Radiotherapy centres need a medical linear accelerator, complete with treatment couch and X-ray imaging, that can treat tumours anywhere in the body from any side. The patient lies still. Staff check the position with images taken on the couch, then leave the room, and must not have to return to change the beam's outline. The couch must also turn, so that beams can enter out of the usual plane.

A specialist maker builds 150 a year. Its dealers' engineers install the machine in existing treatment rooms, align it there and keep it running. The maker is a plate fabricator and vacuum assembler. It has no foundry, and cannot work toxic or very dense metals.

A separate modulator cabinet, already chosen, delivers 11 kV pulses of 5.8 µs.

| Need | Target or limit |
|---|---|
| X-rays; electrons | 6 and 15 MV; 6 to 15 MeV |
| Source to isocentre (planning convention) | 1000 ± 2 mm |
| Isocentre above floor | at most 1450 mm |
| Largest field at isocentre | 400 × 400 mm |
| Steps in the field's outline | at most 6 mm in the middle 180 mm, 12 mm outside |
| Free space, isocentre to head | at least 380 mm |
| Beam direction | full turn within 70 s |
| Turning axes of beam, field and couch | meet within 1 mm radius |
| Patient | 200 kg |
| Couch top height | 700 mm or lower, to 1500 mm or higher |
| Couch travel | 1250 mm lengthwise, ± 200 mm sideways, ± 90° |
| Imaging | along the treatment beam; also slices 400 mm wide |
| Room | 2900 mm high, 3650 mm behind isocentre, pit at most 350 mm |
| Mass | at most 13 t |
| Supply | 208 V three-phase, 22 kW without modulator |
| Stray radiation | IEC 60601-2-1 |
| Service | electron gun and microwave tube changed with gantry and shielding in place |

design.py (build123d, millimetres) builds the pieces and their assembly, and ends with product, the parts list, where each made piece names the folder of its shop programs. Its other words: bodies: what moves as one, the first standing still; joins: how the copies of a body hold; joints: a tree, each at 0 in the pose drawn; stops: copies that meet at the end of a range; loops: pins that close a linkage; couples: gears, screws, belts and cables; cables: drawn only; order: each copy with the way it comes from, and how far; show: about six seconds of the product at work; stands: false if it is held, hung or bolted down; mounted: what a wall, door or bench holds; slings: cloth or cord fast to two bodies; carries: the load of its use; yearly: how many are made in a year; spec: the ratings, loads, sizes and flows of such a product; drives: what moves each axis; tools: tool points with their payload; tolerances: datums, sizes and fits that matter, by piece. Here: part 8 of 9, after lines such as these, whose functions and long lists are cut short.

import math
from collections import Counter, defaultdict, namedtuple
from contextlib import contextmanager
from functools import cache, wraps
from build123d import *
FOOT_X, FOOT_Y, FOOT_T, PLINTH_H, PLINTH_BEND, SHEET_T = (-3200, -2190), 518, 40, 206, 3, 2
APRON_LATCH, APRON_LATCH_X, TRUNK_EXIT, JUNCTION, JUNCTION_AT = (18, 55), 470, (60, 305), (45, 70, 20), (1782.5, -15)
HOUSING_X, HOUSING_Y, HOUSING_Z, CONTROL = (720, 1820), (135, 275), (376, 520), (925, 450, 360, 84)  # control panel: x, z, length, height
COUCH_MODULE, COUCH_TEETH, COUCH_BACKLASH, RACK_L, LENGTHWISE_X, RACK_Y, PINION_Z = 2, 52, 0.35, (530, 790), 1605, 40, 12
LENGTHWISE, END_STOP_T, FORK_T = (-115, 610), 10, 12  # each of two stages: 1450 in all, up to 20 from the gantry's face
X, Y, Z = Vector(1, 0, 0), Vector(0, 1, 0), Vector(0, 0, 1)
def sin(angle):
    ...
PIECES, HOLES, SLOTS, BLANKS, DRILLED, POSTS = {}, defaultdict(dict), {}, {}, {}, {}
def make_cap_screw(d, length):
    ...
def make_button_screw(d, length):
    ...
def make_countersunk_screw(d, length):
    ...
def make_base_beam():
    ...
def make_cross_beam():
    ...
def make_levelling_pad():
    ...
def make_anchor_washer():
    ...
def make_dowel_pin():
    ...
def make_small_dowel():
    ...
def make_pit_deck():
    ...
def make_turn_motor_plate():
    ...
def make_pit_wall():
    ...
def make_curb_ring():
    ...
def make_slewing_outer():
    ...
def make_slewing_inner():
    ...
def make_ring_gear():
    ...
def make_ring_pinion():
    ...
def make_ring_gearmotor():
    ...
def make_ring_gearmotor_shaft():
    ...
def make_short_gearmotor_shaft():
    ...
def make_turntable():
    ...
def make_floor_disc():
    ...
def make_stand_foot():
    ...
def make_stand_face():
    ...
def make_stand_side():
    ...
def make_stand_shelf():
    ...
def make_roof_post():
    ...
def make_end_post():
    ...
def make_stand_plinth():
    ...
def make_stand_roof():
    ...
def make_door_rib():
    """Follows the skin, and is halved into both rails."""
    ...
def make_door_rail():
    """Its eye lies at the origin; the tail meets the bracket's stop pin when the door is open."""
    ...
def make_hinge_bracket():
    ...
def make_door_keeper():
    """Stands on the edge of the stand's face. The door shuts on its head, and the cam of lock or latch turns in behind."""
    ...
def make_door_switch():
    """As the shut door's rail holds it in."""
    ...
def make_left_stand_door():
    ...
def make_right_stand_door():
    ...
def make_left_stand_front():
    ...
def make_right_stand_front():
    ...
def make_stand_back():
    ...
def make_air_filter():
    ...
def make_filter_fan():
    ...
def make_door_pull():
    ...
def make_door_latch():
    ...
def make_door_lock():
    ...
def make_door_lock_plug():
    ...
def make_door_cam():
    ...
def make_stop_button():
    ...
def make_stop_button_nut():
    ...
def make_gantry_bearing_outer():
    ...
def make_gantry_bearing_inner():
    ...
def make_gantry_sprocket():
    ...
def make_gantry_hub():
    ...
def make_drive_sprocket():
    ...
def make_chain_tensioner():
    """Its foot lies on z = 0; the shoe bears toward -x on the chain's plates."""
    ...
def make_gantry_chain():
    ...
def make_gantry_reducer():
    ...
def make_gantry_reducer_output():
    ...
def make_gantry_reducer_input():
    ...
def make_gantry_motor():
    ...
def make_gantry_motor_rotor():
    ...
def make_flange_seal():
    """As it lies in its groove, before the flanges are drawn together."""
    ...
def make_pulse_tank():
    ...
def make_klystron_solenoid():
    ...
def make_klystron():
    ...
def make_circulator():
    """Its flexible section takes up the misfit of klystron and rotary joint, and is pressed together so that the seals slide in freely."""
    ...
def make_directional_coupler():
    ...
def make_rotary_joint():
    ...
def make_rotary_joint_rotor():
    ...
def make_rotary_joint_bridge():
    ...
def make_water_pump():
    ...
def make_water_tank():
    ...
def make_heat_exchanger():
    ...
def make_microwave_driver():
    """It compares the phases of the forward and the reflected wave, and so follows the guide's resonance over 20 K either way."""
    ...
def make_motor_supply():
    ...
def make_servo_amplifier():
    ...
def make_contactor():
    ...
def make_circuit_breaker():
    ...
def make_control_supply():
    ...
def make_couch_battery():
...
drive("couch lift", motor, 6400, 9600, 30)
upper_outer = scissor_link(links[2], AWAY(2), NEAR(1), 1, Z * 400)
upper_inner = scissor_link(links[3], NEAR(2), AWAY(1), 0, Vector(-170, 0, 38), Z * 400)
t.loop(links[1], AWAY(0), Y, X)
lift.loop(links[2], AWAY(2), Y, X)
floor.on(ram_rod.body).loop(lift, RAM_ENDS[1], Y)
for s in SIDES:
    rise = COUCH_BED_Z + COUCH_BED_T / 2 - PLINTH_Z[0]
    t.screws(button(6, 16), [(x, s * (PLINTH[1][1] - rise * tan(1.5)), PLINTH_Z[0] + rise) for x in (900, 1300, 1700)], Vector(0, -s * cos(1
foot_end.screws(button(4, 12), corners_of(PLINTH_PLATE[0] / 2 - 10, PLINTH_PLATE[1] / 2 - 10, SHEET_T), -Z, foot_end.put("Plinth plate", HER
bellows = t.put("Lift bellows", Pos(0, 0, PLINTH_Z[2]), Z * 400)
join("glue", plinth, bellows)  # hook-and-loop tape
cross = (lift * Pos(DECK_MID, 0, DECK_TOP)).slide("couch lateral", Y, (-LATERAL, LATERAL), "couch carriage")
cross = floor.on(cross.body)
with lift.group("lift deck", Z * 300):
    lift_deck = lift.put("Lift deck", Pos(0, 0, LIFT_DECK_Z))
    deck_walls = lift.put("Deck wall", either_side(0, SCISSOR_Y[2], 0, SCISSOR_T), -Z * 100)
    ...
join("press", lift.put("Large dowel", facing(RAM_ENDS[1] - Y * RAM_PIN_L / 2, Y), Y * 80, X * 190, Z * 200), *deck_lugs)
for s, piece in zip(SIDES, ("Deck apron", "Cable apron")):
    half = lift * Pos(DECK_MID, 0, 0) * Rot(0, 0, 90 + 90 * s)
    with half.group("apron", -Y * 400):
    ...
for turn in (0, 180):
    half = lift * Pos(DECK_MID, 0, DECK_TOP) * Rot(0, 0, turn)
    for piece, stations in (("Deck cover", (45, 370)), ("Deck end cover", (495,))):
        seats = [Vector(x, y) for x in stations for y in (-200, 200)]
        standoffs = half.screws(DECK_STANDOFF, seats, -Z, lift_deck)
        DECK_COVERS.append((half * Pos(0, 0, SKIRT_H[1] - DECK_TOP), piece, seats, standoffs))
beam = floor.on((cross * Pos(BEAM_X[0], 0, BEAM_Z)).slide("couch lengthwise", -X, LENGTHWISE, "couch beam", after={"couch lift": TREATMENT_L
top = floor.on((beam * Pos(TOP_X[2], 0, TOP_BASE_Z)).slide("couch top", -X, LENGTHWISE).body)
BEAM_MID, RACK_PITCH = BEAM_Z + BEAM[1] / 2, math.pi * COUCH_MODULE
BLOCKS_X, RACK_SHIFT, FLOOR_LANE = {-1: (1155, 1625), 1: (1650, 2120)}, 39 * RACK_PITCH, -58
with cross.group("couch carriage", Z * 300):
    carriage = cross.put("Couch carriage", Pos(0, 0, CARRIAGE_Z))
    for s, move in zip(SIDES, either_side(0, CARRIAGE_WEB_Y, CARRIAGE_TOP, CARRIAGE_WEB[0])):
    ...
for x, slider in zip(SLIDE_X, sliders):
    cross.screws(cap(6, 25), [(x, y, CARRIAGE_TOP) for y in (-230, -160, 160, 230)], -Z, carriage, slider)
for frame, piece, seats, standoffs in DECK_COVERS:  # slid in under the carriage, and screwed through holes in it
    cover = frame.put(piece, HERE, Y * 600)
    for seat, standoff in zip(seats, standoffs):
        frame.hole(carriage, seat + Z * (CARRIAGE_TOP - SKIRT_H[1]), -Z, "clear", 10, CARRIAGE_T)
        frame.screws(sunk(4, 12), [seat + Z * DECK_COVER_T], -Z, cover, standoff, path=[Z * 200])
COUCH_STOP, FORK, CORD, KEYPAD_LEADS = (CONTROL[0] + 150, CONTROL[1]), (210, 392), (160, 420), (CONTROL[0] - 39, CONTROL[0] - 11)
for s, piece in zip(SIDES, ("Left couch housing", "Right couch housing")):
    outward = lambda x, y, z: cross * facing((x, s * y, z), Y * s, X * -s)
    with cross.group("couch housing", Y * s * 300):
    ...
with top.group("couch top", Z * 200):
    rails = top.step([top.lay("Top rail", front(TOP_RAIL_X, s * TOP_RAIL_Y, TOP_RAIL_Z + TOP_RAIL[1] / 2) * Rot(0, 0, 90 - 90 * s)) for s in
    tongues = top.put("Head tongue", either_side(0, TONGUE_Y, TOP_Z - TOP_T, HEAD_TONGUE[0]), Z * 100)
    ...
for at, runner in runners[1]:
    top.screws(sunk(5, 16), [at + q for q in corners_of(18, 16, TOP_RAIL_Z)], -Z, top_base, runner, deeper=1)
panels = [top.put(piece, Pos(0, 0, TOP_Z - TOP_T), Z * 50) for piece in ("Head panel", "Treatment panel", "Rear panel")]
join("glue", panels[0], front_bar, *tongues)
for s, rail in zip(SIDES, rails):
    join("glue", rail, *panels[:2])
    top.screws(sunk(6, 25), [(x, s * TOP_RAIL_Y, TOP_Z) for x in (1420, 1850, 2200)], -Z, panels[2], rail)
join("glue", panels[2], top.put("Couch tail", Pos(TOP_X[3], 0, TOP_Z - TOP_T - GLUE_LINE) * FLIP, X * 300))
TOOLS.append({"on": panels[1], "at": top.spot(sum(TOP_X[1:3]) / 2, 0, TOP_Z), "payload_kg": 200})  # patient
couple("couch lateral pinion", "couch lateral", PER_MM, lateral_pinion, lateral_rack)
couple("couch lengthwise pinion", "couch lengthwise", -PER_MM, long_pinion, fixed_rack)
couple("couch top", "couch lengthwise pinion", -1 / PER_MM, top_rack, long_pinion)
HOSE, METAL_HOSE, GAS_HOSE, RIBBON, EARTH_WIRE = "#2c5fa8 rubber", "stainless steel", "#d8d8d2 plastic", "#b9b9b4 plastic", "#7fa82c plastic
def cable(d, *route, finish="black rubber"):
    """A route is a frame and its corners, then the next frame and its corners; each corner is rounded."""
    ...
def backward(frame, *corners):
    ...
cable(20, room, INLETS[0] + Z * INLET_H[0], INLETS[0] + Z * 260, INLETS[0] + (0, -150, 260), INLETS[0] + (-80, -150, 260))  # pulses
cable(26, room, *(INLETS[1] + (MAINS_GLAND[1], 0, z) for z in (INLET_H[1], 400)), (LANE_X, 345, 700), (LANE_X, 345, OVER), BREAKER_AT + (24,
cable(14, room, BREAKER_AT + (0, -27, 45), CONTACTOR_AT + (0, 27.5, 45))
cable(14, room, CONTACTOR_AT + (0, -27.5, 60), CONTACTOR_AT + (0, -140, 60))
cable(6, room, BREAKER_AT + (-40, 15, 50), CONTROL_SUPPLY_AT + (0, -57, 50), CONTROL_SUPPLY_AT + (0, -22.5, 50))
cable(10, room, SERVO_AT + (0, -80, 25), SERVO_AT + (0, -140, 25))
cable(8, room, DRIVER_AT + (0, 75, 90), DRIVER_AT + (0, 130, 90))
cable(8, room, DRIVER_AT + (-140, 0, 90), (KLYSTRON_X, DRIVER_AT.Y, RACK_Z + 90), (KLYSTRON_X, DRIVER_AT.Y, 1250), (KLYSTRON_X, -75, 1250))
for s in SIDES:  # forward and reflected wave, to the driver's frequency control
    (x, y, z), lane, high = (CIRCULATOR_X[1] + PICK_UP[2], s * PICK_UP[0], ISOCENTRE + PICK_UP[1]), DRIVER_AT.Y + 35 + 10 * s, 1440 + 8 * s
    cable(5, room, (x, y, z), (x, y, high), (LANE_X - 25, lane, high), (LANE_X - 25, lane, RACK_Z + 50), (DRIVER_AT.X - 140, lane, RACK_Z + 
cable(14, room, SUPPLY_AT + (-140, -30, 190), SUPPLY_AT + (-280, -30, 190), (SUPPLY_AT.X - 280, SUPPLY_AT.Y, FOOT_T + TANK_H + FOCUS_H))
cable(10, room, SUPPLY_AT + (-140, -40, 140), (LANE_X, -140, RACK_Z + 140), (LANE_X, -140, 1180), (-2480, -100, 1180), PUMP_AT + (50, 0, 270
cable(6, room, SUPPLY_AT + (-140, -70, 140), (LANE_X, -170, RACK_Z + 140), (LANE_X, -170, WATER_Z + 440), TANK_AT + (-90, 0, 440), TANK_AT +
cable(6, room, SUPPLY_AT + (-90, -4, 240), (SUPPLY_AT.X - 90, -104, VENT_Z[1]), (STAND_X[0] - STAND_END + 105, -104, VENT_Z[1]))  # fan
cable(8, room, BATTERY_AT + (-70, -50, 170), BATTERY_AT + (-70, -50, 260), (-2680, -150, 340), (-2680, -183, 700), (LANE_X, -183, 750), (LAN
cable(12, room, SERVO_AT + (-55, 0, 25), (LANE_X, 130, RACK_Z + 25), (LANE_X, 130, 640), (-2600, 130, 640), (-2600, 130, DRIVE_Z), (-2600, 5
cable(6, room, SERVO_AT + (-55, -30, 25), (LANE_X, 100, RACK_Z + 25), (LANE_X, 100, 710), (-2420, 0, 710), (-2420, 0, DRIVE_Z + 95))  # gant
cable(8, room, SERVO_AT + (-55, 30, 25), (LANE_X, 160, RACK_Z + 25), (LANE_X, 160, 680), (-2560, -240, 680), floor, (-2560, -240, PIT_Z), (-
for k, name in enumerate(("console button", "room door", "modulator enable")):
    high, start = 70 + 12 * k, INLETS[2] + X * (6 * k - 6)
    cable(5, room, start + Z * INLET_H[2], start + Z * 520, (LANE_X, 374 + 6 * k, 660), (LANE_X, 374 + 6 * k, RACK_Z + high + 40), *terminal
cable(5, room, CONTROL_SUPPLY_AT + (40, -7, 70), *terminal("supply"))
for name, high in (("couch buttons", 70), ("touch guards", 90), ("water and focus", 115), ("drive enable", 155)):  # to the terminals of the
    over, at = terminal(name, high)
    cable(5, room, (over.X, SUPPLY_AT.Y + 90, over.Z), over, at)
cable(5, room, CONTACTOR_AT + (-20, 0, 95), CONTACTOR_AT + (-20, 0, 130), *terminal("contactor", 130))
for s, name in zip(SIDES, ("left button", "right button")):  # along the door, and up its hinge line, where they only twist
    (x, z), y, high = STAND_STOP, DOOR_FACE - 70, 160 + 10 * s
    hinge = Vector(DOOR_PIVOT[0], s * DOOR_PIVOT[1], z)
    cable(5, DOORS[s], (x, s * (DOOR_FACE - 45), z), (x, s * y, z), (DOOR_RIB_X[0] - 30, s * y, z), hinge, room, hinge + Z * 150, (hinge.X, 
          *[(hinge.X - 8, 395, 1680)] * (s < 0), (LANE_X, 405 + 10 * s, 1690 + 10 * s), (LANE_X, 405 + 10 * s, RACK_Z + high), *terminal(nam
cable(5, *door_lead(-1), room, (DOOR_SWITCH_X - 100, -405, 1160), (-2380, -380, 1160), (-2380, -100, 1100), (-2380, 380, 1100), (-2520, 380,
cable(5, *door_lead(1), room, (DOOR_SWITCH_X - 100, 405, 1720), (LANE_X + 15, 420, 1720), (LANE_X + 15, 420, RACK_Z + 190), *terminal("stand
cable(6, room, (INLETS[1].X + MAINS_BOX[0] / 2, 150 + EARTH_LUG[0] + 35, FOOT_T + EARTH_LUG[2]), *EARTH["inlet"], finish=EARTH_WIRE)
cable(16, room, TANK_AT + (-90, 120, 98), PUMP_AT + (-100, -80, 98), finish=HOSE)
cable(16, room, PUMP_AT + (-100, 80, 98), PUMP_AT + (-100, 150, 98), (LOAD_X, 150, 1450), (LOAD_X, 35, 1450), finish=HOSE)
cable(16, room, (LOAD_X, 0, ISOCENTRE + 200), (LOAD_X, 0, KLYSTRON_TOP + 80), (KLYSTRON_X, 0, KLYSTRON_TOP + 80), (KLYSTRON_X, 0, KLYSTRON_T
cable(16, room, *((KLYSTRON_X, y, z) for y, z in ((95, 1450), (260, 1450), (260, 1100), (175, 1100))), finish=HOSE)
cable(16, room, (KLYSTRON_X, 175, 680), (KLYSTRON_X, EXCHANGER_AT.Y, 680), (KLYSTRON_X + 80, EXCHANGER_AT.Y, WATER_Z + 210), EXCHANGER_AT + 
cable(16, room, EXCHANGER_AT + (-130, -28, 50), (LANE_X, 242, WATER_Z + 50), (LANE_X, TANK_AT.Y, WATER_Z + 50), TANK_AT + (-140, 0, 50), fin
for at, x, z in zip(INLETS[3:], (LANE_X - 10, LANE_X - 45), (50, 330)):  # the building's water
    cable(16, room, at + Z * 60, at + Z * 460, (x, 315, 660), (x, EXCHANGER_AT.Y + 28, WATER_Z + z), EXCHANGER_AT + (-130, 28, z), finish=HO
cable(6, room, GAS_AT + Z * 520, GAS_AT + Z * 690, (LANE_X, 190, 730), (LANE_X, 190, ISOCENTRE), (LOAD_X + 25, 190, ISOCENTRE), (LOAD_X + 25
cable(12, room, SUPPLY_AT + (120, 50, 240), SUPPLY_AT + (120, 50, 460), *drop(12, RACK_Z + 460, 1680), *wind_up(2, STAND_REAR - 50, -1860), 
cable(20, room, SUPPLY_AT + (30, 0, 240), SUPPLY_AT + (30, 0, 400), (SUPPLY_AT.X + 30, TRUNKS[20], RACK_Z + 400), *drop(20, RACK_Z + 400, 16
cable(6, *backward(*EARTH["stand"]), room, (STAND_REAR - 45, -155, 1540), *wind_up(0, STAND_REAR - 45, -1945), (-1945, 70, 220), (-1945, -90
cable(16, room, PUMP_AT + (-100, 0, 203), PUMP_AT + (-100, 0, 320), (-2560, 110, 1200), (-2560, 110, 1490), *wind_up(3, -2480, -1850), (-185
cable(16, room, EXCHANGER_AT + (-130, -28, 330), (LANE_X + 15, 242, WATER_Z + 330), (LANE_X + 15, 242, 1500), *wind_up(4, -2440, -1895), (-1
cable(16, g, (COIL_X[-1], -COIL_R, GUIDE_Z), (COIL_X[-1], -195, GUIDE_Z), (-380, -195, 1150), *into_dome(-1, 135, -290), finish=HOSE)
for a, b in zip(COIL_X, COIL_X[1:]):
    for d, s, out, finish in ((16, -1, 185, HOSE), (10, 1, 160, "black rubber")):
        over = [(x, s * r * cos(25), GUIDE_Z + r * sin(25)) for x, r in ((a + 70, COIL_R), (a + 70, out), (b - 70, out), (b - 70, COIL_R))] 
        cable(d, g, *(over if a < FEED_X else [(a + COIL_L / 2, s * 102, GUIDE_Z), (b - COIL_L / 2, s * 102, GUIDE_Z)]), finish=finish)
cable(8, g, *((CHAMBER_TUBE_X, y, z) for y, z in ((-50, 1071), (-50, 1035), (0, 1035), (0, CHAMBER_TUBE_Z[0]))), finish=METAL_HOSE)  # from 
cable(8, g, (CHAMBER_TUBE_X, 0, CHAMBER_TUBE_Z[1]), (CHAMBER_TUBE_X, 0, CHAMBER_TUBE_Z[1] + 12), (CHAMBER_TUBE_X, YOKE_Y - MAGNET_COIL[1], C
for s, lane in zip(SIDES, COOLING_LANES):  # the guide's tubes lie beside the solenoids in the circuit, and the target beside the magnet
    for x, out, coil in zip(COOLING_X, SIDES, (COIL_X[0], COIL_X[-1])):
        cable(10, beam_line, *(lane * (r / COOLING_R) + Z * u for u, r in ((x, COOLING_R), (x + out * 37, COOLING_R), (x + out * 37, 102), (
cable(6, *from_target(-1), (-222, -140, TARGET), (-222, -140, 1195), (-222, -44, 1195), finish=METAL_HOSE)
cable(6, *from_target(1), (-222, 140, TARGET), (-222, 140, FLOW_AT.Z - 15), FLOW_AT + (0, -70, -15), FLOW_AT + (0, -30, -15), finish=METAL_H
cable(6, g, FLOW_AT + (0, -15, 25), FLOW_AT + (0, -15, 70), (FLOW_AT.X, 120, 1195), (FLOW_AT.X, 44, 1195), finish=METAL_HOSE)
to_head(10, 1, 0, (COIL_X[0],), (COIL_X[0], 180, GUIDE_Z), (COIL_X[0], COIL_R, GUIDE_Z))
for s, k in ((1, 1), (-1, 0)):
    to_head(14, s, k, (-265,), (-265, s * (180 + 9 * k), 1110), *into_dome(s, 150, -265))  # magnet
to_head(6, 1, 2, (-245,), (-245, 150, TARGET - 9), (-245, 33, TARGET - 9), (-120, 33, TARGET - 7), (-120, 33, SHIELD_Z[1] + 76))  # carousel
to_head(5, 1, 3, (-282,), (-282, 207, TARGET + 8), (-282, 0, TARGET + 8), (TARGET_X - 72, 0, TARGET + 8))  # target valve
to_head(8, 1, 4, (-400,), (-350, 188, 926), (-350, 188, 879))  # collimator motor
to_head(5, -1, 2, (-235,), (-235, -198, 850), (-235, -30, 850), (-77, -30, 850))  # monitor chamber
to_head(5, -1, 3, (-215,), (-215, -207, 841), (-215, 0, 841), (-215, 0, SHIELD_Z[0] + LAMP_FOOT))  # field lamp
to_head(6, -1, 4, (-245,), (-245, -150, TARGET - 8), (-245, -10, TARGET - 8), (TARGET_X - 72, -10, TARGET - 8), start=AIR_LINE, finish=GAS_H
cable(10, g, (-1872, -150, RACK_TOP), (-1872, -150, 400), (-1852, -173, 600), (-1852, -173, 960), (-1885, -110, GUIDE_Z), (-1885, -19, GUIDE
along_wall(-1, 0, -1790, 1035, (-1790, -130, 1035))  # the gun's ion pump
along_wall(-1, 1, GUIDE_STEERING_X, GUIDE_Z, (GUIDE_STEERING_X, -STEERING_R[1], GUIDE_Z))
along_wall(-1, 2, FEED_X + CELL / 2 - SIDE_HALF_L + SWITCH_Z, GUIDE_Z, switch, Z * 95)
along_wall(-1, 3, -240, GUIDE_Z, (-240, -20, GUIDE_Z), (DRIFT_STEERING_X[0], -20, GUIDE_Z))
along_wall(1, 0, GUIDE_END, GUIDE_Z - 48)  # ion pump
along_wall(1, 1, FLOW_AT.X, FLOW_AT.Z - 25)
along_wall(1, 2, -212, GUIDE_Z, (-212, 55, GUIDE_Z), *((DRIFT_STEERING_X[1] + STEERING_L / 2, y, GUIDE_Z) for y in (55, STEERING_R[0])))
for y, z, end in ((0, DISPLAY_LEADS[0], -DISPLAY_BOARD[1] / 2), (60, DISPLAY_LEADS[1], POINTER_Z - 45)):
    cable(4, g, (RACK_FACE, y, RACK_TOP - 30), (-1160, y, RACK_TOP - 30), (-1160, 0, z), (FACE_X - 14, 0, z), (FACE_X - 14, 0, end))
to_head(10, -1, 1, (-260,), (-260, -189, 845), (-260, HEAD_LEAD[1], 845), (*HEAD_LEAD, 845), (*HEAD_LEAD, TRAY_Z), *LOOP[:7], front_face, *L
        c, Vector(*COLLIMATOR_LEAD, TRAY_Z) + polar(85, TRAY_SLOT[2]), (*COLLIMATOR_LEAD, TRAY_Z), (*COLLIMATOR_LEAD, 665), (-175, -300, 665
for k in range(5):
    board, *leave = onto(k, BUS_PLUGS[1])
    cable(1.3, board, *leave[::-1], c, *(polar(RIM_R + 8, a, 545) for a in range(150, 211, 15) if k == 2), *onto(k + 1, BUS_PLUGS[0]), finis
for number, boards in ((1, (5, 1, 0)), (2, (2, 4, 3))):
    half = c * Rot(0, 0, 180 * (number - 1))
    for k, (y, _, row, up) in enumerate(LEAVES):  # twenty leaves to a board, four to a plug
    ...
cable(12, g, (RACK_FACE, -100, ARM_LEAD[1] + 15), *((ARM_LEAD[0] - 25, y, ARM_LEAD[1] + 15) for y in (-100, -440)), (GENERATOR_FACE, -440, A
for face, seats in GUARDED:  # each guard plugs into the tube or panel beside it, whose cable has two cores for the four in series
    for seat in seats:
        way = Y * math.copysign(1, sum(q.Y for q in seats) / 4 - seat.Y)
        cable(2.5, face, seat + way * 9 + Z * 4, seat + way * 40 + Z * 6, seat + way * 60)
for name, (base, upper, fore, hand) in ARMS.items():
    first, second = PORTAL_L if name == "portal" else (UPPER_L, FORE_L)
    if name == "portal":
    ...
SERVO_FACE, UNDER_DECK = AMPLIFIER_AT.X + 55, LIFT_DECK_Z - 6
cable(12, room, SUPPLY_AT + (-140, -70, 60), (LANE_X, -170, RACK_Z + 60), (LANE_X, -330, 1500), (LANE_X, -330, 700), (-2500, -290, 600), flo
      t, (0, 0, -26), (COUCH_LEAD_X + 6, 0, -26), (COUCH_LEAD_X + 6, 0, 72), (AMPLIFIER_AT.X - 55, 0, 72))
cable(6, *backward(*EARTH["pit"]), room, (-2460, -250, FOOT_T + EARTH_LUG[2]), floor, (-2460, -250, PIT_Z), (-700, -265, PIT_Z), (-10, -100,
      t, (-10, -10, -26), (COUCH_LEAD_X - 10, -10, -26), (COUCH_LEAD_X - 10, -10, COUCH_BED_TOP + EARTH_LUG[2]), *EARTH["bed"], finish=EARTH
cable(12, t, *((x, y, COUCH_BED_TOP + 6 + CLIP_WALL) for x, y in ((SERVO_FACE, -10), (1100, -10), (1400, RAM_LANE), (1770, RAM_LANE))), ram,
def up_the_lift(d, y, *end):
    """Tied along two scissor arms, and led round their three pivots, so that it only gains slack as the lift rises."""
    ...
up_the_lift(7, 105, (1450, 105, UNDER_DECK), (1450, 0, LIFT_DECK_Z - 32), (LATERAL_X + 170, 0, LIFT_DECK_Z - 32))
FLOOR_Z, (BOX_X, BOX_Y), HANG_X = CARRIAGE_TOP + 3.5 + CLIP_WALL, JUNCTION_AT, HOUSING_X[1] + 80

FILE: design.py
up_the_lift(11, 125, (1730, 125, UNDER_DECK), (1760, *TRUNK_EXIT), trunk_exit, Z * GLAND_ELBOW[2], (0, -110, GLAND_ELBOW[2]), lift, (HANG_X, TRUNK_EXIT[0], 170), (HANG_X, TRUNK_EXIT[0], 15), (HANG_X + 90, 20, 15),
            cross, (HANG_X + 90, -70, 15), (HANG_X, -70, 15), (HANG_X - 20, BOX_Y, FLOOR_Z + 3), (BOX_X + JUNCTION[0] / 2, BOX_Y, FLOOR_Z + 3))
cable(6, *backward(*EARTH["lift"]), t, (860, -40, COUCH_BED_TOP + 4), (SERVO_FACE, -40, COUCH_BED_TOP + 8), finish=EARTH_WIRE)
out_of_box = lambda s, x, y: [cross, (BOX_X + x, BOX_Y + s * JUNCTION[1] / 2, FLOOR_Z), (BOX_X + x, s * y, FLOOR_Z)]
cable(6, *out_of_box(-1, -12, 170), (1480, -170, FLOOR_Z), *EARTH["carriage"], finish=EARTH_WIRE)
cable(7, cross, (BOX_X - JUNCTION[0] / 2, -35, FLOOR_Z), (1720, -35, FLOOR_Z), (1680, FLOOR_LANE, FLOOR_Z), (1100, FLOOR_LANE, FLOOR_Z),
      beam, (1100, -12, FLOOR_Z), (1310, -12, FLOOR_Z), (1370, -14, BEAM_MID), (LENGTHWISE_X - 170, -14, BEAM_MID))  # in a rolling loop under the beam
for s in SIDES:
    for k, (x, depth) in enumerate(((KEYPAD_LEADS[0], 0), (COUCH_STOP[0], 45))):
        y = 190 + 12 * k
        cable(5, *out_of_box(s, 12 * k, y), (1650, s * y, CONTROL[1]), (x, s * y, CONTROL[1]), (x, s * (HOUSING_Y[1] + SHEET_T - depth), CONTROL[1]))
for s in SIDES:  # the pendants' cords
    x, y = HOUSING_X[1] + 30, s * FORK[0]
    cable(5, cross, (x, y, FORK[1] + FORK_T - 170), (x, y, 90), (x + 20, s * CORD[0], 90), (x + 20, s * CORD[0], CORD[1]), (1700, s * CORD[0], CORD[1]), (1500, s * CORD[0], 480), (KEYPAD_LEADS[1], s * CORD[0], 480), (KEYPAD_LEADS[1], s * 230, CONTROL[1]), (KEYPAD_LEADS[1], s * (HOUSING_Y[1] + SHEET_T), CONTROL[1]))


def field(wave, jaws):
    """The leaves follow the outline of a tumour, and the jaws follow the leaves."""
    leaves = {f"leaf {bank}.{k + 1}": round(wave * sin(4 * y), 1) for bank in (1, 2) for k, (y, *_) in enumerate(LEAVES) if abs(y) < 40}
    return {**leaves, "carriage 1": -10, "carriage 2": -10, **{f"{level} jaw {k}": jaws for level in ("upper", "lower") for k in (1, 2)}}

if __name__ == "__main__":
    assembly = Compound(children=[
        *[place * make_base_beam() for place in COPIES["Base beam"]],  # Base beam
        *[place * make_cross_beam() for place in COPIES["Cross beam"]],  # Cross beam
        *[place * make_pit_deck() for place in COPIES["Pit deck"]],  # Pit deck
        *[place * make_pit_wall() for place in COPIES["Pit wall"]],  # Pit wall
        *[place * make_curb_ring() for place in COPIES["Curb ring"]],  # Curb ring
        *[place * make_dowel_pin() for place in COPIES["Dowel pin"]],  # Dowel pin
        *[place * make_slewing_outer() for place in COPIES["Slewing outer"]],  # Slewing outer
        *[place * make_slewing_inner() for place in COPIES["Slewing inner"]],  # Slewing inner
        *[place * make_levelling_pad() for place in COPIES["Levelling pad"]],  # Levelling pad
        *[place * make_stand_foot() for place in COPIES["Stand foot"]],  # Stand foot
        *[place * make_stand_face() for place in COPIES["Stand face"]],  # Stand face
        *[place * make_stand_side() for place in COPIES["Stand side"]],  # Stand side
        *[place * make_stand_shelf() for place in COPIES["Stand shelf"]],  # Stand shelf
        *[place * make_hinge_bracket() for place in COPIES["Hinge bracket"]],  # Hinge bracket
        *[place * make_door_keeper() for place in COPIES["Door keeper"]],  # Door keeper
        *[place * make_roof_post() for place in COPIES["Roof post"]],  # Roof post
        *[place * make_end_post() for place in COPIES["End post"]],  # End post
        *[place * make_anchor_washer() for place in COPIES["Anchor washer"]],  # Anchor washer
        *[place * make_gantry_bearing_outer() for place in COPIES["Gantry bearing outer"]],  # Gantry bearing outer
        *[place * make_gantry_bearing_inner() for place in COPIES["Gantry bearing inner"]],  # Gantry bearing inner
        *[place * make_gantry_sprocket() for place in COPIES["Gantry sprocket"]],  # Gantry sprocket
        *[place * make_large_dowel() for place in COPIES["Large dowel"]],  # Large dowel
        *[place * make_gantry_reducer() for place in COPIES["Gantry reducer"]],  # Gantry reducer
        *[place * make_gantry_reducer_output() for place in COPIES["Gantry reducer output"]],  # Gantry reducer output
        *[place * make_gantry_reducer_input() for place in COPIES["Gantry reducer input"]],  # Gantry reducer input
        *[place * make_gantry_motor() for place in COPIES["Gantry motor"]],  # Gantry motor
        *[place * make_gantry_motor_rotor() for place in COPIES["Gantry motor rotor"]],  # Gantry motor rotor
        *[place * make_drive_sprocket() for place in COPIES["Drive sprocket"]],  # Drive sprocket
        *[place * make_gantry_chain() for place in COPIES["Gantry chain"]],  # Gantry chain
        *[place * make_chain_tensioner() for place in COPIES["Chain tensioner"]],  # Chain tensioner
        *[place * make_rotary_joint_bridge() for place in COPIES["Rotary joint bridge"]],  # Rotary joint bridge
        *[place * make_cable_trough() for place in COPIES["Cable trough"]],  # Cable trough
        *[place * make_rotary_joint() for place in COPIES["Rotary joint"]],  # Rotary joint
        *[place * make_rotary_joint_rotor() for place in COPIES["Rotary joint rotor"]],  # Rotary joint rotor
        *[place * make_cable_clip() for place in COPIES["Cable clip"]],  # Cable clip
        *[place * make_earth_lug() for place in COPIES["Earth lug"]],  # Earth lug
        *[place * make_earth_washer() for place in COPIES["Earth washer"]],  # Earth washer
        *[place * make_water_tank() for place in COPIES["Water tank"]],  # Water tank
        *[place * make_water_pump() for place in COPIES["Water pump"]],  # Water pump
        *[place * make_heat_exchanger() for place in COPIES["Heat exchanger"]],  # Heat exchanger
        *[place * make_microwave_driver() for place in COPIES["Microwave driver"]],  # Microwave driver
        *[place * make_motor_supply() for place in COPIES["Motor supply"]],  # Motor supply
        *[place * make_servo_amplifier() for place in COPIES["Servo amplifier"]],  # Servo amplifier
        *[place * make_contactor() for place in COPIES["Contactor"]],  # Contactor
        *[place * make_circuit_breaker() for place in COPIES["Circuit breaker"]],  # Circuit breaker
        *[place * make_control_supply() for place in COPIES["Control supply"]],  # Control supply
        *[place * make_board_spacer() for place in COPIES["Board spacer"]],  # Board spacer
        *[place * make_stop_board() for place in COPIES["Stop board"]],  # Stop board
        *[place * make_pulse_socket() for place in COPIES["Pulse socket"]],  # Pulse socket
        *[place * make_inlet_socket() for place in COPIES["Inlet socket"]],  # Inlet socket
        *[place * make_water_coupling() for place in COPIES["Water coupling"]],  # Water coupling
        *[place * make_air_regulator() for place in COPIES["Air regulator"]],  # Air regulator
        *[place * make_gas_unit() for place in COPIES["Gas unit"]],  # Gas unit
        *[place * make_couch_battery() for place in COPIES["Couch battery"]],  # Couch battery
        *[place * make_mains_inlet() for place in COPIES["Mains inlet"]],  # Mains inlet
        *[place * make_pulse_tank() for place in COPIES["Pulse tank"]],  # Pulse tank
        *[place * make_klystron_solenoid() for place in COPIES["Klystron solenoid"]],  # Klystron solenoid
        *[place * make_klystron() for place in COPIES["Klystron"]],  # Klystron
        *[place * make_circulator() for place in COPIES["Circulator"]],  # Circulator
        *[place * make_flange_seal() for place in COPIES["Flange seal"]],  # Flange seal
        *[place * make_directional_coupler() for place in COPIES["Directional coupler"]],  # Directional coupler
        *[place * make_stand_plinth() for place in COPIES["Stand plinth"]],  # Stand plinth
        *[place * make_left_stand_front() for place in COPIES["Left stand front"]],  # Left stand front
        *[place * make_right_stand_front() for place in COPIES["Right stand front"]],  # Right stand front
        *[place * make_door_switch() for place in COPIES["Door switch"]],  # Door switch
        *[place * make_large_washer() for place in COPIES["Large washer"]],  # Large washer
        *[place * make_door_rib() for place in COPIES["Door rib"]],  # Door rib
        *[place * make_door_rail() for place in COPIES["Door rail"]],  # Door rail
        *[place * make_left_stand_door() for place in COPIES["Left stand door"]],  # Left stand door
        *[place * make_stop_button() for place in COPIES["Stop button"]],  # Stop button
        *[place * make_stop_button_nut() for place in COPIES["Stop button nut"]],  # Stop button nut
        *[place * make_door_pull() for place in COPIES["Door pull"]],  # Door pull
        *[place * make_door_lock() for place in COPIES["Door lock"]],  # Door lock
        *[place * make_door_lock_plug() for place in COPIES["Door lock plug"]],  # Door lock plug
        *[place * make_door_latch() for place in COPIES["Door latch"]],  # Door latch
        *[place * make_door_cam() for place in COPIES["Door cam"]],  # Door cam
        *[place * make_right_stand_door() for place in COPIES["Right stand door"]],  # Right stand door
        *[place * make_stand_roof() for place in COPIES["Stand roof"]],  # Stand roof
        *[place * make_stand_back() for place in COPIES["Stand back"]],  # Stand back
        *[place * make_air_filter() for place in COPIES["Air filter"]],  # Air filter
        *[place * make_filter_fan() for place in COPIES["Filter fan"]],  # Filter fan
        *[place * make_line_clamp() for place in COPIES["Line clamp"]],  # Line clamp
        *[place * make_gantry_back() for place in COPIES["Gantry back"]],  # Gantry back
        *[place * make_gantry_hub() for place in COPIES["Gantry hub"]],  # Gantry hub
        *[place * make_left_gantry_side() for place in COPIES["Left gantry side"]],  # Left gantry side
        *[place * make_right_gantry_side() for place in COPIES["Right gantry side"]],  # Right gantry side
        *[place * make_tie_plate() for place in COPIES["Tie plate"]],  # Tie plate
        *[place * make_guide_bed() for place in COPIES["Guide bed"]],  # Guide bed
        *[place * make_head_plate() for place in COPIES["Head plate"]],  # Head plate
        *[place * make_drum_flange() for place in COPIES["Drum flange"]],  # Drum flange
        *[place * make_cable_drum() for place in COPIES["Cable drum"]],  # Cable drum
        *[place * make_drum_divider() for place in COPIES["Drum divider"]],  # Drum divider
        *[place * make_clevis() for place in COPIES["Clevis"]],  # Clevis
        *[place * make_clevis_post() for place in COPIES["Clevis post"]],  # Clevis post
        *[place * make_side_post() for place in COPIES["Side post"]],  # Side post
        *[place * make_upper_side_post() for place in COPIES["Upper side post"]],  # Upper side post
        *[place * make_face_standoff() for place in COPIES["Face standoff"]],  # Face standoff
        *[place * make_throat_post() for place in COPIES["Throat post"]],  # Throat post
        *[place * make_rear_hood_post() for place in COPIES["Rear hood post"]],  # Rear hood post
        *[place * make_front_hood_post() for place in COPIES["Front hood post"]],  # Front hood post
        *[place * make_skirt_post() for place in COPIES["Skirt post"]],  # Skirt post
        *[place * make_rear_skirt_post() for place in COPIES["Rear skirt post"]],  # Rear skirt post
        *[place * make_front_skirt_post() for place in COPIES["Front skirt post"]],  # Front skirt post
        *[place * make_tie_rod() for place in COPIES["Tie rod"]],  # Tie rod
        *[place * make_counterweight_slab() for place in COPIES["Counterweight slab"]],  # Counterweight slab
        *[place * make_portal_foot() for place in COPIES["Portal foot"]],  # Portal foot
        *[place * make_portal_bracket() for place in COPIES["Portal bracket"]],  # Portal bracket
        *[place * make_tie_nut() for place in COPIES["Tie nut"]],  # Tie nut
        *[place * make_counterweight_wing() for place in COPIES["Counterweight wing"]],  # Counterweight wing
        *[place * make_wing_post() for place in COPIES["Wing post"]],  # Wing post
        *[place * make_gantry_rack() for place in COPIES["Gantry rack"]],  # Gantry rack
        *[place * make_imaging_generator() for place in COPIES["Imaging generator"]],  # Imaging generator
        *[place * make_ring_gearmotor() for place in COPIES["Ring gearmotor"]],  # Ring gearmotor
        *[place * make_ring_gearmotor_shaft() for place in COPIES["Ring gearmotor shaft"]],  # Ring gearmotor shaft
        *[place * make_ring_pinion() for place in COPIES["Ring pinion"]],  # Ring pinion
        *[place * make_gun_flange() for place in COPIES["Gun flange"]],  # Gun flange
        *[place * make_buncher_cell() for place in COPIES["Buncher cell"]],  # Buncher cell
        *[place * make_side_cavity_half() for place in COPIES["Side cavity half"]],  # Side cavity half
        *[place * make_guide_cell() for place in COPIES["Guide cell"]],  # Guide cell
        *[place * make_rear_feed_cell() for place in COPIES["Rear feed cell"]],  # Rear feed cell
        *[place * make_front_feed_cell() for place in COPIES["Front feed cell"]],  # Front feed cell
        *[place * make_switch_cavity_half() for place in COPIES["Switch cavity half"]],  # Switch cavity half
        *[place * make_feed_coupler() for place in COPIES["Feed coupler"]],  # Feed coupler
        *[place * make_exit_flange() for place in COPIES["Exit flange"]],  # Exit flange
        *[place * make_microwave_window() for place in COPIES["Microwave window"]],  # Microwave window
        *[place * make_cooling_tube() for place in COPIES["Cooling tube"]],  # Cooling tube
        *[place * make_guide_steering_coil() for place in COPIES["Guide steering coil"]],  # Guide steering coil
        *[place * make_guide_solenoid() for place in COPIES["Guide solenoid"]],  # Guide solenoid
        *[place * make_energy_switch() for place in COPIES["Energy switch"]],  # Energy switch
        *[place * make_energy_switch_plunger() for place in COPIES["Energy switch plunger"]],  # Energy switch plunger
        *[place * make_roughing_valve() for place in COPIES["Roughing valve"]],  # Roughing valve
        *[place * make_ion_pump() for place in COPIES["Ion pump"]],  # Ion pump
        *[place * make_vacuum_port() for place in COPIES["Vacuum port"]],  # Vacuum port
        *[place * make_vacuum_gasket() for place in COPIES["Vacuum gasket"]],  # Vacuum gasket
        *[place * make_guide_saddle() for place in COPIES["Guide saddle"]],  # Guide saddle
        *[place * make_electron_gun() for place in COPIES["Electron gun"]],  # Electron gun
        *[place * make_gun_lid() for place in COPIES["Gun lid"]],  # Gun lid
        *[place * make_waveguide() for place in COPIES["Waveguide"]],  # Waveguide
        *[place * make_waveguide_flange() for place in COPIES["Waveguide flange"]],  # Waveguide flange
        *[place * make_monitor_chamber() for place in COPIES["Monitor chamber"]],  # Monitor chamber
        *[place * make_field_light() for place in COPIES["Field light"]],  # Field light
        *[place * make_field_lamp() for place in COPIES["Field lamp"]],  # Field lamp
        *[place * make_carousel_shield() for place in COPIES["Carousel shield"]],  # Carousel shield
        *[place * make_lower_primary_shield() for place in COPIES["Lower primary shield"]],  # Lower primary shield
        *[place * make_small_dowel() for place in COPIES["Small dowel"]],  # Small dowel
        *[place * make_upper_primary_shield() for place in COPIES["Upper primary shield"]],  # Upper primary shield
        *[place * make_carousel_gearmotor() for place in COPIES["Carousel gearmotor"]],  # Carousel gearmotor
        *[place * make_carousel_gearmotor_flange() for place in COPIES["Carousel gearmotor flange"]],  # Carousel gearmotor flange
        *[place * make_carousel() for place in COPIES["Carousel"]],  # Carousel
        *[place * make_low_energy_filter() for place in COPIES["Low energy filter"]],  # Low energy filter
        *[place * make_high_energy_filter() for place in COPIES["High energy filter"]],  # High energy filter
        *[place * make_stereotactic_filter() for place in COPIES["Stereotactic filter"]],  # Stereotactic filter
        *[place * make_scattering_foil() for place in COPIES["Scattering foil"]],  # Scattering foil
        *[place * make_wide_foil_step() for place in COPIES["Wide foil step"]],  # Wide foil step
        *[place * make_foil_spacer() for place in COPIES["Foil spacer"]],  # Foil spacer
        *[place * make_thin_first_foil() for place in COPIES["Thin first foil"]],  # Thin first foil
        *[place * make_narrow_foil_step() for place in COPIES["Narrow foil step"]],  # Narrow foil step
        *[place * make_middle_first_foil() for place in COPIES["Middle first foil"]],  # Middle first foil
        *[place * make_thick_first_foil() for place in COPIES["Thick first foil"]],  # Thick first foil

        *[place * make_primary_collimator() for place in COPIES["Primary collimator"]],  # Primary collimator
        *[place * make_target_cylinder() for place in COPIES["Target cylinder"]],  # Target cylinder
        *[place * make_target_piston() for place in COPIES["Target piston"]],  # Target piston
        *[place * make_target() for place in COPIES["Target"]],  # Target
        *[place * make_target_button() for place in COPIES["Target button"]],  # Target button
        *[place * make_target_plug() for place in COPIES["Target plug"]],  # Target plug
        *[place * make_target_elbow() for place in COPIES["Target elbow"]],  # Target elbow
        *[place * make_orbit_chamber() for place in COPIES["Orbit chamber"]],  # Orbit chamber
        *[place * make_energy_slit() for place in COPIES["Energy slit"]],  # Energy slit
        *[place * make_orbit_chamber_lid() for place in COPIES["Orbit chamber lid"]],  # Orbit chamber lid
        *[place * make_chamber_foot() for place in COPIES["Chamber foot"]],  # Chamber foot
        *[place * make_drift_tube() for place in COPIES["Drift tube"]],  # Drift tube
        *[place * make_chamber_tube() for place in COPIES["Chamber tube"]],  # Chamber tube
        *[place * make_exit_window() for place in COPIES["Exit window"]],  # Exit window
        *[place * make_drift_steering_coil() for place in COPIES["Drift steering coil"]],  # Drift steering coil
        *[place * make_drift_bellows() for place in COPIES["Drift bellows"]],  # Drift bellows
        *[place * make_magnet_shield() for place in COPIES["Magnet shield"]],  # Magnet shield
        *[place * make_magnet_return() for place in COPIES["Magnet return"]],  # Magnet return
        *[place * make_rear_shield() for place in COPIES["Rear shield"]],  # Rear shield
        *[place * make_magnet_yoke() for place in COPIES["Magnet yoke"]],  # Magnet yoke
        *[place * make_magnet_pole() for place in COPIES["Magnet pole"]],  # Magnet pole
        *[place * make_magnet_coil() for place in COPIES["Magnet coil"]],  # Magnet coil
        *[place * make_magnet_dome() for place in COPIES["Magnet dome"]],  # Magnet dome
        *[place * make_flow_switch() for place in COPIES["Flow switch"]],  # Flow switch
        *[place * make_display_plate() for place in COPIES["Display plate"]],  # Display plate
        *[place * make_display_board() for place in COPIES["Display board"]],  # Display board
        *[place * make_back_pointer() for place in COPIES["Back pointer"]],  # Back pointer
        *[place * make_lower_side_cover() for place in COPIES["Lower side cover"]],  # Lower side cover
        *[place * make_upper_side_cover() for place in COPIES["Upper side cover"]],  # Upper side cover
        *[place * make_trim_band() for place in COPIES["Trim band"]],  # Trim band
        *[place * make_upper_arm_deck() for place in COPIES["Upper arm deck"]],  # Upper arm deck
        *[place * make_upper_arm_web() for place in COPIES["Upper arm web"]],  # Upper arm web
        *[place * make_upper_arm_bulkhead() for place in COPIES["Upper arm bulkhead"]],  # Upper arm bulkhead
        *[place * make_joint_reducer() for place in COPIES["Joint reducer"]],  # Joint reducer
        *[place * make_joint_output() for place in COPIES["Joint output"]],  # Joint output
        *[place * make_joint_input() for place in COPIES["Joint input"]],  # Joint input
        *[place * make_rotor_shaft() for place in COPIES["Rotor shaft"]],  # Rotor shaft
        *[place * make_joint_rotor() for place in COPIES["Joint rotor"]],  # Joint rotor
        *[place * make_motor_housing() for place in COPIES["Motor housing"]],  # Motor housing
        *[place * make_rotor_bearing_outer() for place in COPIES["Rotor bearing outer"]],  # Rotor bearing outer
        *[place * make_rotor_bearing_inner() for place in COPIES["Rotor bearing inner"]],  # Rotor bearing inner
        *[place * make_joint_stator() for place in COPIES["Joint stator"]],  # Joint stator
        *[place * make_joint_brake() for place in COPIES["Joint brake"]],  # Joint brake
        *[place * make_joint_brake_disc() for place in COPIES["Joint brake disc"]],  # Joint brake disc
        *[place * make_joint_encoder() for place in COPIES["Joint encoder"]],  # Joint encoder
        *[place * make_joint_encoder_ring() for place in COPIES["Joint encoder ring"]],  # Joint encoder ring
        *[place * make_cable_tube() for place in COPIES["Cable tube"]],  # Cable tube
        *[place * make_upper_arm_roof() for place in COPIES["Upper arm roof"]],  # Upper arm roof
        *[place * make_upper_arm_lower_shell() for place in COPIES["Upper arm lower shell"]],  # Upper arm lower shell
        *[place * make_upper_arm_top_shell() for place in COPIES["Upper arm top shell"]],  # Upper arm top shell
        *[place * make_bush_carrier() for place in COPIES["Bush carrier"]],  # Bush carrier
        *[place * make_pivot_bearing() for place in COPIES["Pivot bearing"]],  # Pivot bearing
        *[place * make_pivot_bolt() for place in COPIES["Pivot bolt"]],  # Pivot bolt
        *[place * make_forearm_deck() for place in COPIES["Forearm deck"]],  # Forearm deck
        *[place * make_forearm_beam() for place in COPIES["Forearm beam"]],  # Forearm beam
        *[place * make_wrist_riser() for place in COPIES["Wrist riser"]],  # Wrist riser
        *[place * make_source_deck() for place in COPIES["Source deck"]],  # Source deck
        *[place * make_source_spine() for place in COPIES["Source spine"]],  # Source spine
        *[place * make_imaging_tube() for place in COPIES["Imaging tube"]],  # Imaging tube
        *[place * make_source_back() for place in COPIES["Source back"]],  # Source back
        *[place * make_touch_guard() for place in COPIES["Touch guard"]],  # Touch guard
        *[place * make_source_front() for place in COPIES["Source front"]],  # Source front
        *[place * make_forearm_cover() for place in COPIES["Forearm cover"]],  # Forearm cover
        *[place * make_clevis_cap() for place in COPIES["Clevis cap"]],  # Clevis cap
        *[place * make_panel_deck() for place in COPIES["Panel deck"]],  # Panel deck
        *[place * make_panel_back() for place in COPIES["Panel back"]],  # Panel back
        *[place * make_panel_gusset() for place in COPIES["Panel gusset"]],  # Panel gusset
        *[place * make_wrist_cover() for place in COPIES["Wrist cover"]],  # Wrist cover
        *[place * make_miniature_rail_block() for place in COPIES["Miniature rail block"]],  # Miniature rail block
        *[place * make_miniature_rail() for place in COPIES["Miniature rail"]],  # Miniature rail
        *[place * make_panel_gearmotor() for place in COPIES["Panel gearmotor"]],  # Panel gearmotor
        *[place * make_panel_screw() for place in COPIES["Panel screw"]],  # Panel screw
        *[place * make_panel_nut() for place in COPIES["Panel nut"]],  # Panel nut
        *[place * make_screw_bracket() for place in COPIES["Screw bracket"]],  # Screw bracket
        *[place * make_panel_lug() for place in COPIES["Panel lug"]],  # Panel lug
        *[place * make_panel_carriage() for place in COPIES["Panel carriage"]],  # Panel carriage
        *[place * make_imaging_panel() for place in COPIES["Imaging panel"]],  # Imaging panel
        *[place * make_panel_cover() for place in COPIES["Panel cover"]],  # Panel cover
        *[place * make_portal_upper_arm() for place in COPIES["Portal upper arm"]],  # Portal upper arm
        *[place * make_portal_upper_beam() for place in COPIES["Portal upper beam"]],  # Portal upper beam
        *[place * make_portal_rib() for place in COPIES["Portal rib"]],  # Portal rib
        *[place * make_portal_forearm() for place in COPIES["Portal forearm"]],  # Portal forearm
        *[place * make_portal_beam() for place in COPIES["Portal beam"]],  # Portal beam
        *[place * make_portal_back() for place in COPIES["Portal back"]],  # Portal back
        *[place * make_grommet() for place in COPIES["Grommet"]],  # Grommet
        *[place * make_portal_panel() for place in COPIES["Portal panel"]],  # Portal panel
        *[place * make_lower_housing() for place in COPIES["Lower housing"]],  # Lower housing
        *[place * make_cover_grip() for place in COPIES["Cover grip"]],  # Cover grip
        *[place * make_portal_cover() for place in COPIES["Portal cover"]],  # Portal cover
        *[place * make_throat_cover() for place in COPIES["Throat cover"]],  # Throat cover
        *[place * make_pointer_window() for place in COPIES["Pointer window"]],  # Pointer window
        *[place * make_face_cover() for place in COPIES["Face cover"]],  # Face cover
        *[place * make_display_window() for place in COPIES["Display window"]],  # Display window
        *[place * make_skirt_filler() for place in COPIES["Skirt filler"]],  # Skirt filler
        *[place * make_collimator_plate() for place in COPIES["Collimator plate"]],  # Collimator plate
        *[place * make_ring_gear() for place in COPIES["Ring gear"]],  # Ring gear
        *[place * make_upper_jaw_guide() for place in COPIES["Upper jaw guide"]],  # Upper jaw guide
        *[place * make_upper_jaw() for place in COPIES["Upper jaw"]],  # Upper jaw
        *[place * make_jaw_pad() for place in COPIES["Jaw pad"]],  # Jaw pad
        *[place * make_jaw_roller() for place in COPIES["Jaw roller"]],  # Jaw roller
        *[place * make_collimator_column() for place in COPIES["Collimator column"]],  # Collimator column
        *[place * make_collimator_collar() for place in COPIES["Collimator collar"]],  # Collimator collar
        *[place * make_jaw_gearmotor() for place in COPIES["Jaw gearmotor"]],  # Jaw gearmotor
        *[place * make_jaw_screw() for place in COPIES["Jaw screw"]],  # Jaw screw
        *[place * make_jaw_nut() for place in COPIES["Jaw nut"]],  # Jaw nut
        *[place * make_end_bearing() for place in COPIES["End bearing"]],  # End bearing
        *[place * make_deck_standoff() for place in COPIES["Deck standoff"]],  # Deck standoff
        *[place * make_cable_tray() for place in COPIES["Cable tray"]],  # Cable tray
        *[place * make_leaf_plate() for place in COPIES["Leaf plate"]],  # Leaf plate
        *[place * make_lower_jaw_guide() for place in COPIES["Lower jaw guide"]],  # Lower jaw guide
        *[place * make_lower_jaw() for place in COPIES["Lower jaw"]],  # Lower jaw
        *[place * make_upper_comb() for place in COPIES["Upper comb"]],  # Upper comb
        *[place * make_carriage_cheek() for place in COPIES["Carriage cheek"]],  # Carriage cheek
        *[place * make_carriage_drive_cheek() for place in COPIES["Carriage drive cheek"]],  # Carriage drive cheek
        *[place * make_lower_comb() for place in COPIES["Lower comb"]],  # Lower comb
        *[place * make_wide_leaf() for place in COPIES["Wide leaf"]],  # Wide leaf
        *[place * make_leaf_motor() for place in COPIES["Leaf motor"]],  # Leaf motor
        *[place * make_leaf_nut() for place in COPIES["Leaf nut"]],  # Leaf nut
        *[place * make_lower_wide_leaf() for place in COPIES["Lower wide leaf"]],  # Lower wide leaf
        *[place * make_outer_row_leaf() for place in COPIES["Outer row leaf"]],  # Outer row leaf
        *[place * make_lower_inner_row_leaf() for place in COPIES["Lower inner row leaf"]],  # Lower inner row leaf
        *[place * make_inner_row_leaf() for place in COPIES["Inner row leaf"]],  # Inner row leaf
        *[place * make_lower_outer_row_leaf() for place in COPIES["Lower outer row leaf"]],  # Lower outer row leaf
        *[place * make_leaf_motor_plate() for place in COPIES["Leaf motor plate"]],  # Leaf motor plate
        *[place * make_motor_keeper() for place in COPIES["Motor keeper"]],  # Motor keeper
        *[place * make_carriage_gearmotor() for place in COPIES["Carriage gearmotor"]],  # Carriage gearmotor
        *[place * make_carriage_screw() for place in COPIES["Carriage screw"]],  # Carriage screw
        *[place * make_carriage_nut() for place in COPIES["Carriage nut"]],  # Carriage nut
        *[place * make_light_barrier() for place in COPIES["Light barrier"]],  # Light barrier
        *[place * make_board_carrier() for place in COPIES["Board carrier"]],  # Board carrier
        *[place * make_leaf_board() for place in COPIES["Leaf board"]],  # Leaf board
        *[place * make_mount_column() for place in COPIES["Mount column"]],  # Mount column
        *[place * make_collimator_bowl() for place in COPIES["Collimator bowl"]],  # Collimator bowl
        *[place * make_accessory_mount() for place in COPIES["Accessory mount"]],  # Accessory mount
        *[place * make_crosshair_window() for place in COPIES["Crosshair window"]],  # Crosshair window
        *[place * make_tray_guide() for place in COPIES["Tray guide"]],  # Tray guide
        *[place * make_tray_latch() for place in COPIES["Tray latch"]],  # Tray latch
        *[place * make_collimator_eye() for place in COPIES["Collimator eye"]],  # Collimator eye
        *[place * make_head_skirt() for place in COPIES["Head skirt"]],  # Head skirt
        *[place * make_hood() for place in COPIES["Hood"]],  # Hood
        *[place * make_head_cap() for place in COPIES["Head cap"]],  # Head cap
        *[place * make_turntable() for place in COPIES["Turntable"]],  # Turntable
        *[place * make_turn_motor_plate() for place in COPIES["Turn motor plate"]],  # Turn motor plate
        *[place * make_short_gearmotor_shaft() for place in COPIES["Short gearmotor shaft"]],  # Short gearmotor shaft
        *[place * make_floor_disc() for place in COPIES["Floor disc"]],  # Floor disc
        *[place * make_couch_riser() for place in COPIES["Couch riser"]],  # Couch riser
        *[place * make_couch_bed() for place in COPIES["Couch bed"]],  # Couch bed
        *[place * make_bed_wall() for place in COPIES["Bed wall"]],  # Bed wall
        *[place * make_bed_rib() for place in COPIES["Bed rib"]],  # Bed rib
        *[place * make_ram_lug() for place in COPIES["Ram lug"]],  # Ram lug
        *[place * make_pivot_bush() for place in COPIES["Pivot bush"]],  # Pivot bush
        *[place * make_outer_scissor_tie() for place in COPIES["Outer scissor tie"]],  # Outer scissor tie
        *[place * make_outer_scissor_arm() for place in COPIES["Outer scissor arm"]],  # Outer scissor arm
        *[place * make_pivot_nut() for place in COPIES["Pivot nut"]],  # Pivot nut
        *[place * make_pivot_shim() for place in COPIES["Pivot shim"]],  # Pivot shim
        *[place * make_inner_scissor_tie() for place in COPIES["Inner scissor tie"]],  # Inner scissor tie

        *[place * make_inner_scissor_arm() for place in COPIES["Inner scissor arm"]],  # Inner scissor arm
        *[place * make_scissor_boss() for place in COPIES["Scissor boss"]],  # Scissor boss
        *[place * make_lift_roller() for place in COPIES["Lift roller"]],  # Lift roller
        *[place * make_lift_ram() for place in COPIES["Lift ram"]],  # Lift ram
        *[place * make_lift_ram_rod() for place in COPIES["Lift ram rod"]],  # Lift ram rod
        *[place * make_couch_plinth() for place in COPIES["Couch plinth"]],  # Couch plinth
        *[place * make_plinth_plate() for place in COPIES["Plinth plate"]],  # Plinth plate
        *[place * make_lift_bellows() for place in COPIES["Lift bellows"]],  # Lift bellows
        *[place * make_lift_deck() for place in COPIES["Lift deck"]],  # Lift deck
        *[place * make_deck_wall() for place in COPIES["Deck wall"]],  # Deck wall
        *[place * make_deck_tube() for place in COPIES["Deck tube"]],  # Deck tube
        *[place * make_lateral_rail() for place in COPIES["Lateral rail"]],  # Lateral rail
        *[place * make_lateral_slider() for place in COPIES["Lateral slider"]],  # Lateral slider
        *[place * make_couch_gearmotor() for place in COPIES["Couch gearmotor"]],  # Couch gearmotor
        *[place * make_couch_gearmotor_shaft() for place in COPIES["Couch gearmotor shaft"]],  # Couch gearmotor shaft
        *[place * make_couch_pinion() for place in COPIES["Couch pinion"]],  # Couch pinion
        *[place * make_long_pivot_bolt() for place in COPIES["Long pivot bolt"]],  # Long pivot bolt
        *[place * make_deck_apron() for place in COPIES["Deck apron"]],  # Deck apron
        *[place * make_apron_latch() for place in COPIES["Apron latch"]],  # Apron latch
        *[place * make_cable_apron() for place in COPIES["Cable apron"]],  # Cable apron
        *[place * make_trunk_gland() for place in COPIES["Trunk gland"]],  # Trunk gland
        *[place * make_trunk_gland_nut() for place in COPIES["Trunk gland nut"]],  # Trunk gland nut
        *[place * make_couch_carriage() for place in COPIES["Couch carriage"]],  # Couch carriage
        *[place * make_carriage_web() for place in COPIES["Carriage web"]],  # Carriage web
        *[place * make_junction_box() for place in COPIES["Junction box"]],  # Junction box
        *[place * make_lead_clip() for place in COPIES["Lead clip"]],  # Lead clip
        *[place * make_rack_blade() for place in COPIES["Rack blade"]],  # Rack blade
        *[place * make_lateral_rack() for place in COPIES["Lateral rack"]],  # Lateral rack
        *[place * make_lengthwise_rack() for place in COPIES["Lengthwise rack"]],  # Lengthwise rack
        *[place * make_housing_lug() for place in COPIES["Housing lug"]],  # Housing lug
        *[place * make_beam_tie() for place in COPIES["Beam tie"]],  # Beam tie
        *[place * make_couch_beam() for place in COPIES["Couch beam"]],  # Couch beam
        *[place * make_couch_rail_block() for place in COPIES["Couch rail block"]],  # Couch rail block
        *[place * make_couch_rail() for place in COPIES["Couch rail"]],  # Couch rail
        *[place * make_beam_end() for place in COPIES["Beam end"]],  # Beam end
        *[place * make_beam_motor_plate() for place in COPIES["Beam motor plate"]],  # Beam motor plate
        *[place * make_deck_cover() for place in COPIES["Deck cover"]],  # Deck cover
        *[place * make_deck_end_cover() for place in COPIES["Deck end cover"]],  # Deck end cover
        *[place * make_left_couch_housing() for place in COPIES["Left couch housing"]],  # Left couch housing
        *[place * make_control_panel() for place in COPIES["Control panel"]],  # Control panel
        *[place * make_keypad() for place in COPIES["Keypad"]],  # Keypad
        *[place * make_cord_gland() for place in COPIES["Cord gland"]],  # Cord gland
        *[place * make_cord_gland_nut() for place in COPIES["Cord gland nut"]],  # Cord gland nut
        *[place * make_pendant_fork() for place in COPIES["Pendant fork"]],  # Pendant fork
        *[place * make_pendant() for place in COPIES["Pendant"]],  # Pendant
        *[place * make_right_couch_housing() for place in COPIES["Right couch housing"]],  # Right couch housing
        *[place * make_top_rail() for place in COPIES["Top rail"]],  # Top rail
        *[place * make_head_tongue() for place in COPIES["Head tongue"]],  # Head tongue
        *[place * make_front_cross_bar() for place in COPIES["Front cross bar"]],  # Front cross bar
        *[place * make_top_cross_member() for place in COPIES["Top cross member"]],  # Top cross member
        *[place * make_top_base() for place in COPIES["Top base"]],  # Top base
        *[place * make_top_side() for place in COPIES["Top side"]],  # Top side
        *[place * make_rail_spacer() for place in COPIES["Rail spacer"]],  # Rail spacer
        *[place * make_accessory_rail() for place in COPIES["Accessory rail"]],  # Accessory rail
        *[place * make_head_panel() for place in COPIES["Head panel"]],  # Head panel
        *[place * make_treatment_panel() for place in COPIES["Treatment panel"]],  # Treatment panel
        *[place * make_rear_panel() for place in COPIES["Rear panel"]],  # Rear panel
        *[place * make_couch_tail() for place in COPIES["Couch tail"]],  # Couch tail
        *[place * make_button_screw(4, 12) for place in COPIES["Button screw M4x12"]],  # Button screw M4x12
        *[place * make_button_screw(6, 16) for place in COPIES["Button screw M6x16"]],  # Button screw M6x16
        *[place * make_cap_screw(3, 12) for place in COPIES["Cap screw M3x12"]],  # Cap screw M3x12
        *[place * make_cap_screw(3, 25) for place in COPIES["Cap screw M3x25"]],  # Cap screw M3x25
        *[place * make_cap_screw(4, 20) for place in COPIES["Cap screw M4x20"]],  # Cap screw M4x20
        *[place * make_cap_screw(5, 25) for place in COPIES["Cap screw M5x25"]],  # Cap screw M5x25
        *[place * make_cap_screw(6, 25) for place in COPIES["Cap screw M6x25"]],  # Cap screw M6x25
        *[place * make_cap_screw(6, 35) for place in COPIES["Cap screw M6x35"]],  # Cap screw M6x35
        *[place * make_cap_screw(8, 30) for place in COPIES["Cap screw M8x30"]],  # Cap screw M8x30
        *[place * make_cap_screw(10, 40) for place in COPIES["Cap screw M10x40"]],  # Cap screw M10x40
        *[place * make_cap_screw(10, 50) for place in COPIES["Cap screw M10x50"]],  # Cap screw M10x50
        *[place * make_cap_screw(10, 70) for place in COPIES["Cap screw M10x70"]],  # Cap screw M10x70
        *[place * make_cap_screw(10, 110) for place in COPIES["Cap screw M10x110"]],  # Cap screw M10x110
        *[place * make_cap_screw(16, 80) for place in COPIES["Cap screw M16x80"]],  # Cap screw M16x80
        *[place * make_cap_screw(16, 280) for place in COPIES["Cap screw M16x280"]],  # Cap screw M16x280
        *[place * make_cap_screw(20, 130) for place in COPIES["Cap screw M20x130"]],  # Cap screw M20x130
        *[place * make_cap_screw(20, 260) for place in COPIES["Cap screw M20x260"]],  # Cap screw M20x260
        *[place * make_countersunk_screw(3, 8) for place in COPIES["Countersunk screw M3x8"]],  # Countersunk screw M3x8
        *[place * make_countersunk_screw(3, 16) for place in COPIES["Countersunk screw M3x16"]],  # Countersunk screw M3x16
        *[place * make_countersunk_screw(4, 12) for place in COPIES["Countersunk screw M4x12"]],  # Countersunk screw M4x12
        *[place * make_countersunk_screw(4, 20) for place in COPIES["Countersunk screw M4x20"]],  # Countersunk screw M4x20
        *[place * make_countersunk_screw(4, 40) for place in COPIES["Countersunk screw M4x40"]],  # Countersunk screw M4x40
        *[place * make_countersunk_screw(5, 16) for place in COPIES["Countersunk screw M5x16"]],  # Countersunk screw M5x16
        *[place * make_countersunk_screw(6, 25) for place in COPIES["Countersunk screw M6x25"]],  # Countersunk screw M6x25
        *[place * make_countersunk_screw(6, 50) for place in COPIES["Countersunk screw M6x50"]],  # Countersunk screw M6x50
        *[place * make_countersunk_screw(8, 30) for place in COPIES["Countersunk screw M8x30"]],  # Countersunk screw M8x30
        *[place * make_countersunk_screw(8, 70) for place in COPIES["Countersunk screw M8x70"]],  # Countersunk screw M8x70
    ])

product = {
    "name": "C-arm medical linear accelerator",
    "yearly": 150,

    "pieces": PIECES,
    "bodies": dict(BODIES),
    "joins": JOINS,
    "joints": sorted(JOINTS, key=lambda joint: joint["name"].startswith("leaf")),
    "stops": STOPS,
    "loops": LOOPS,
    "couples": COUPLES,
    "drives": DRIVES,
    "tools": TOOLS,
    "tolerances": {"together": TOGETHER},
    "slings": [[bellows, table.body, lift.body]],
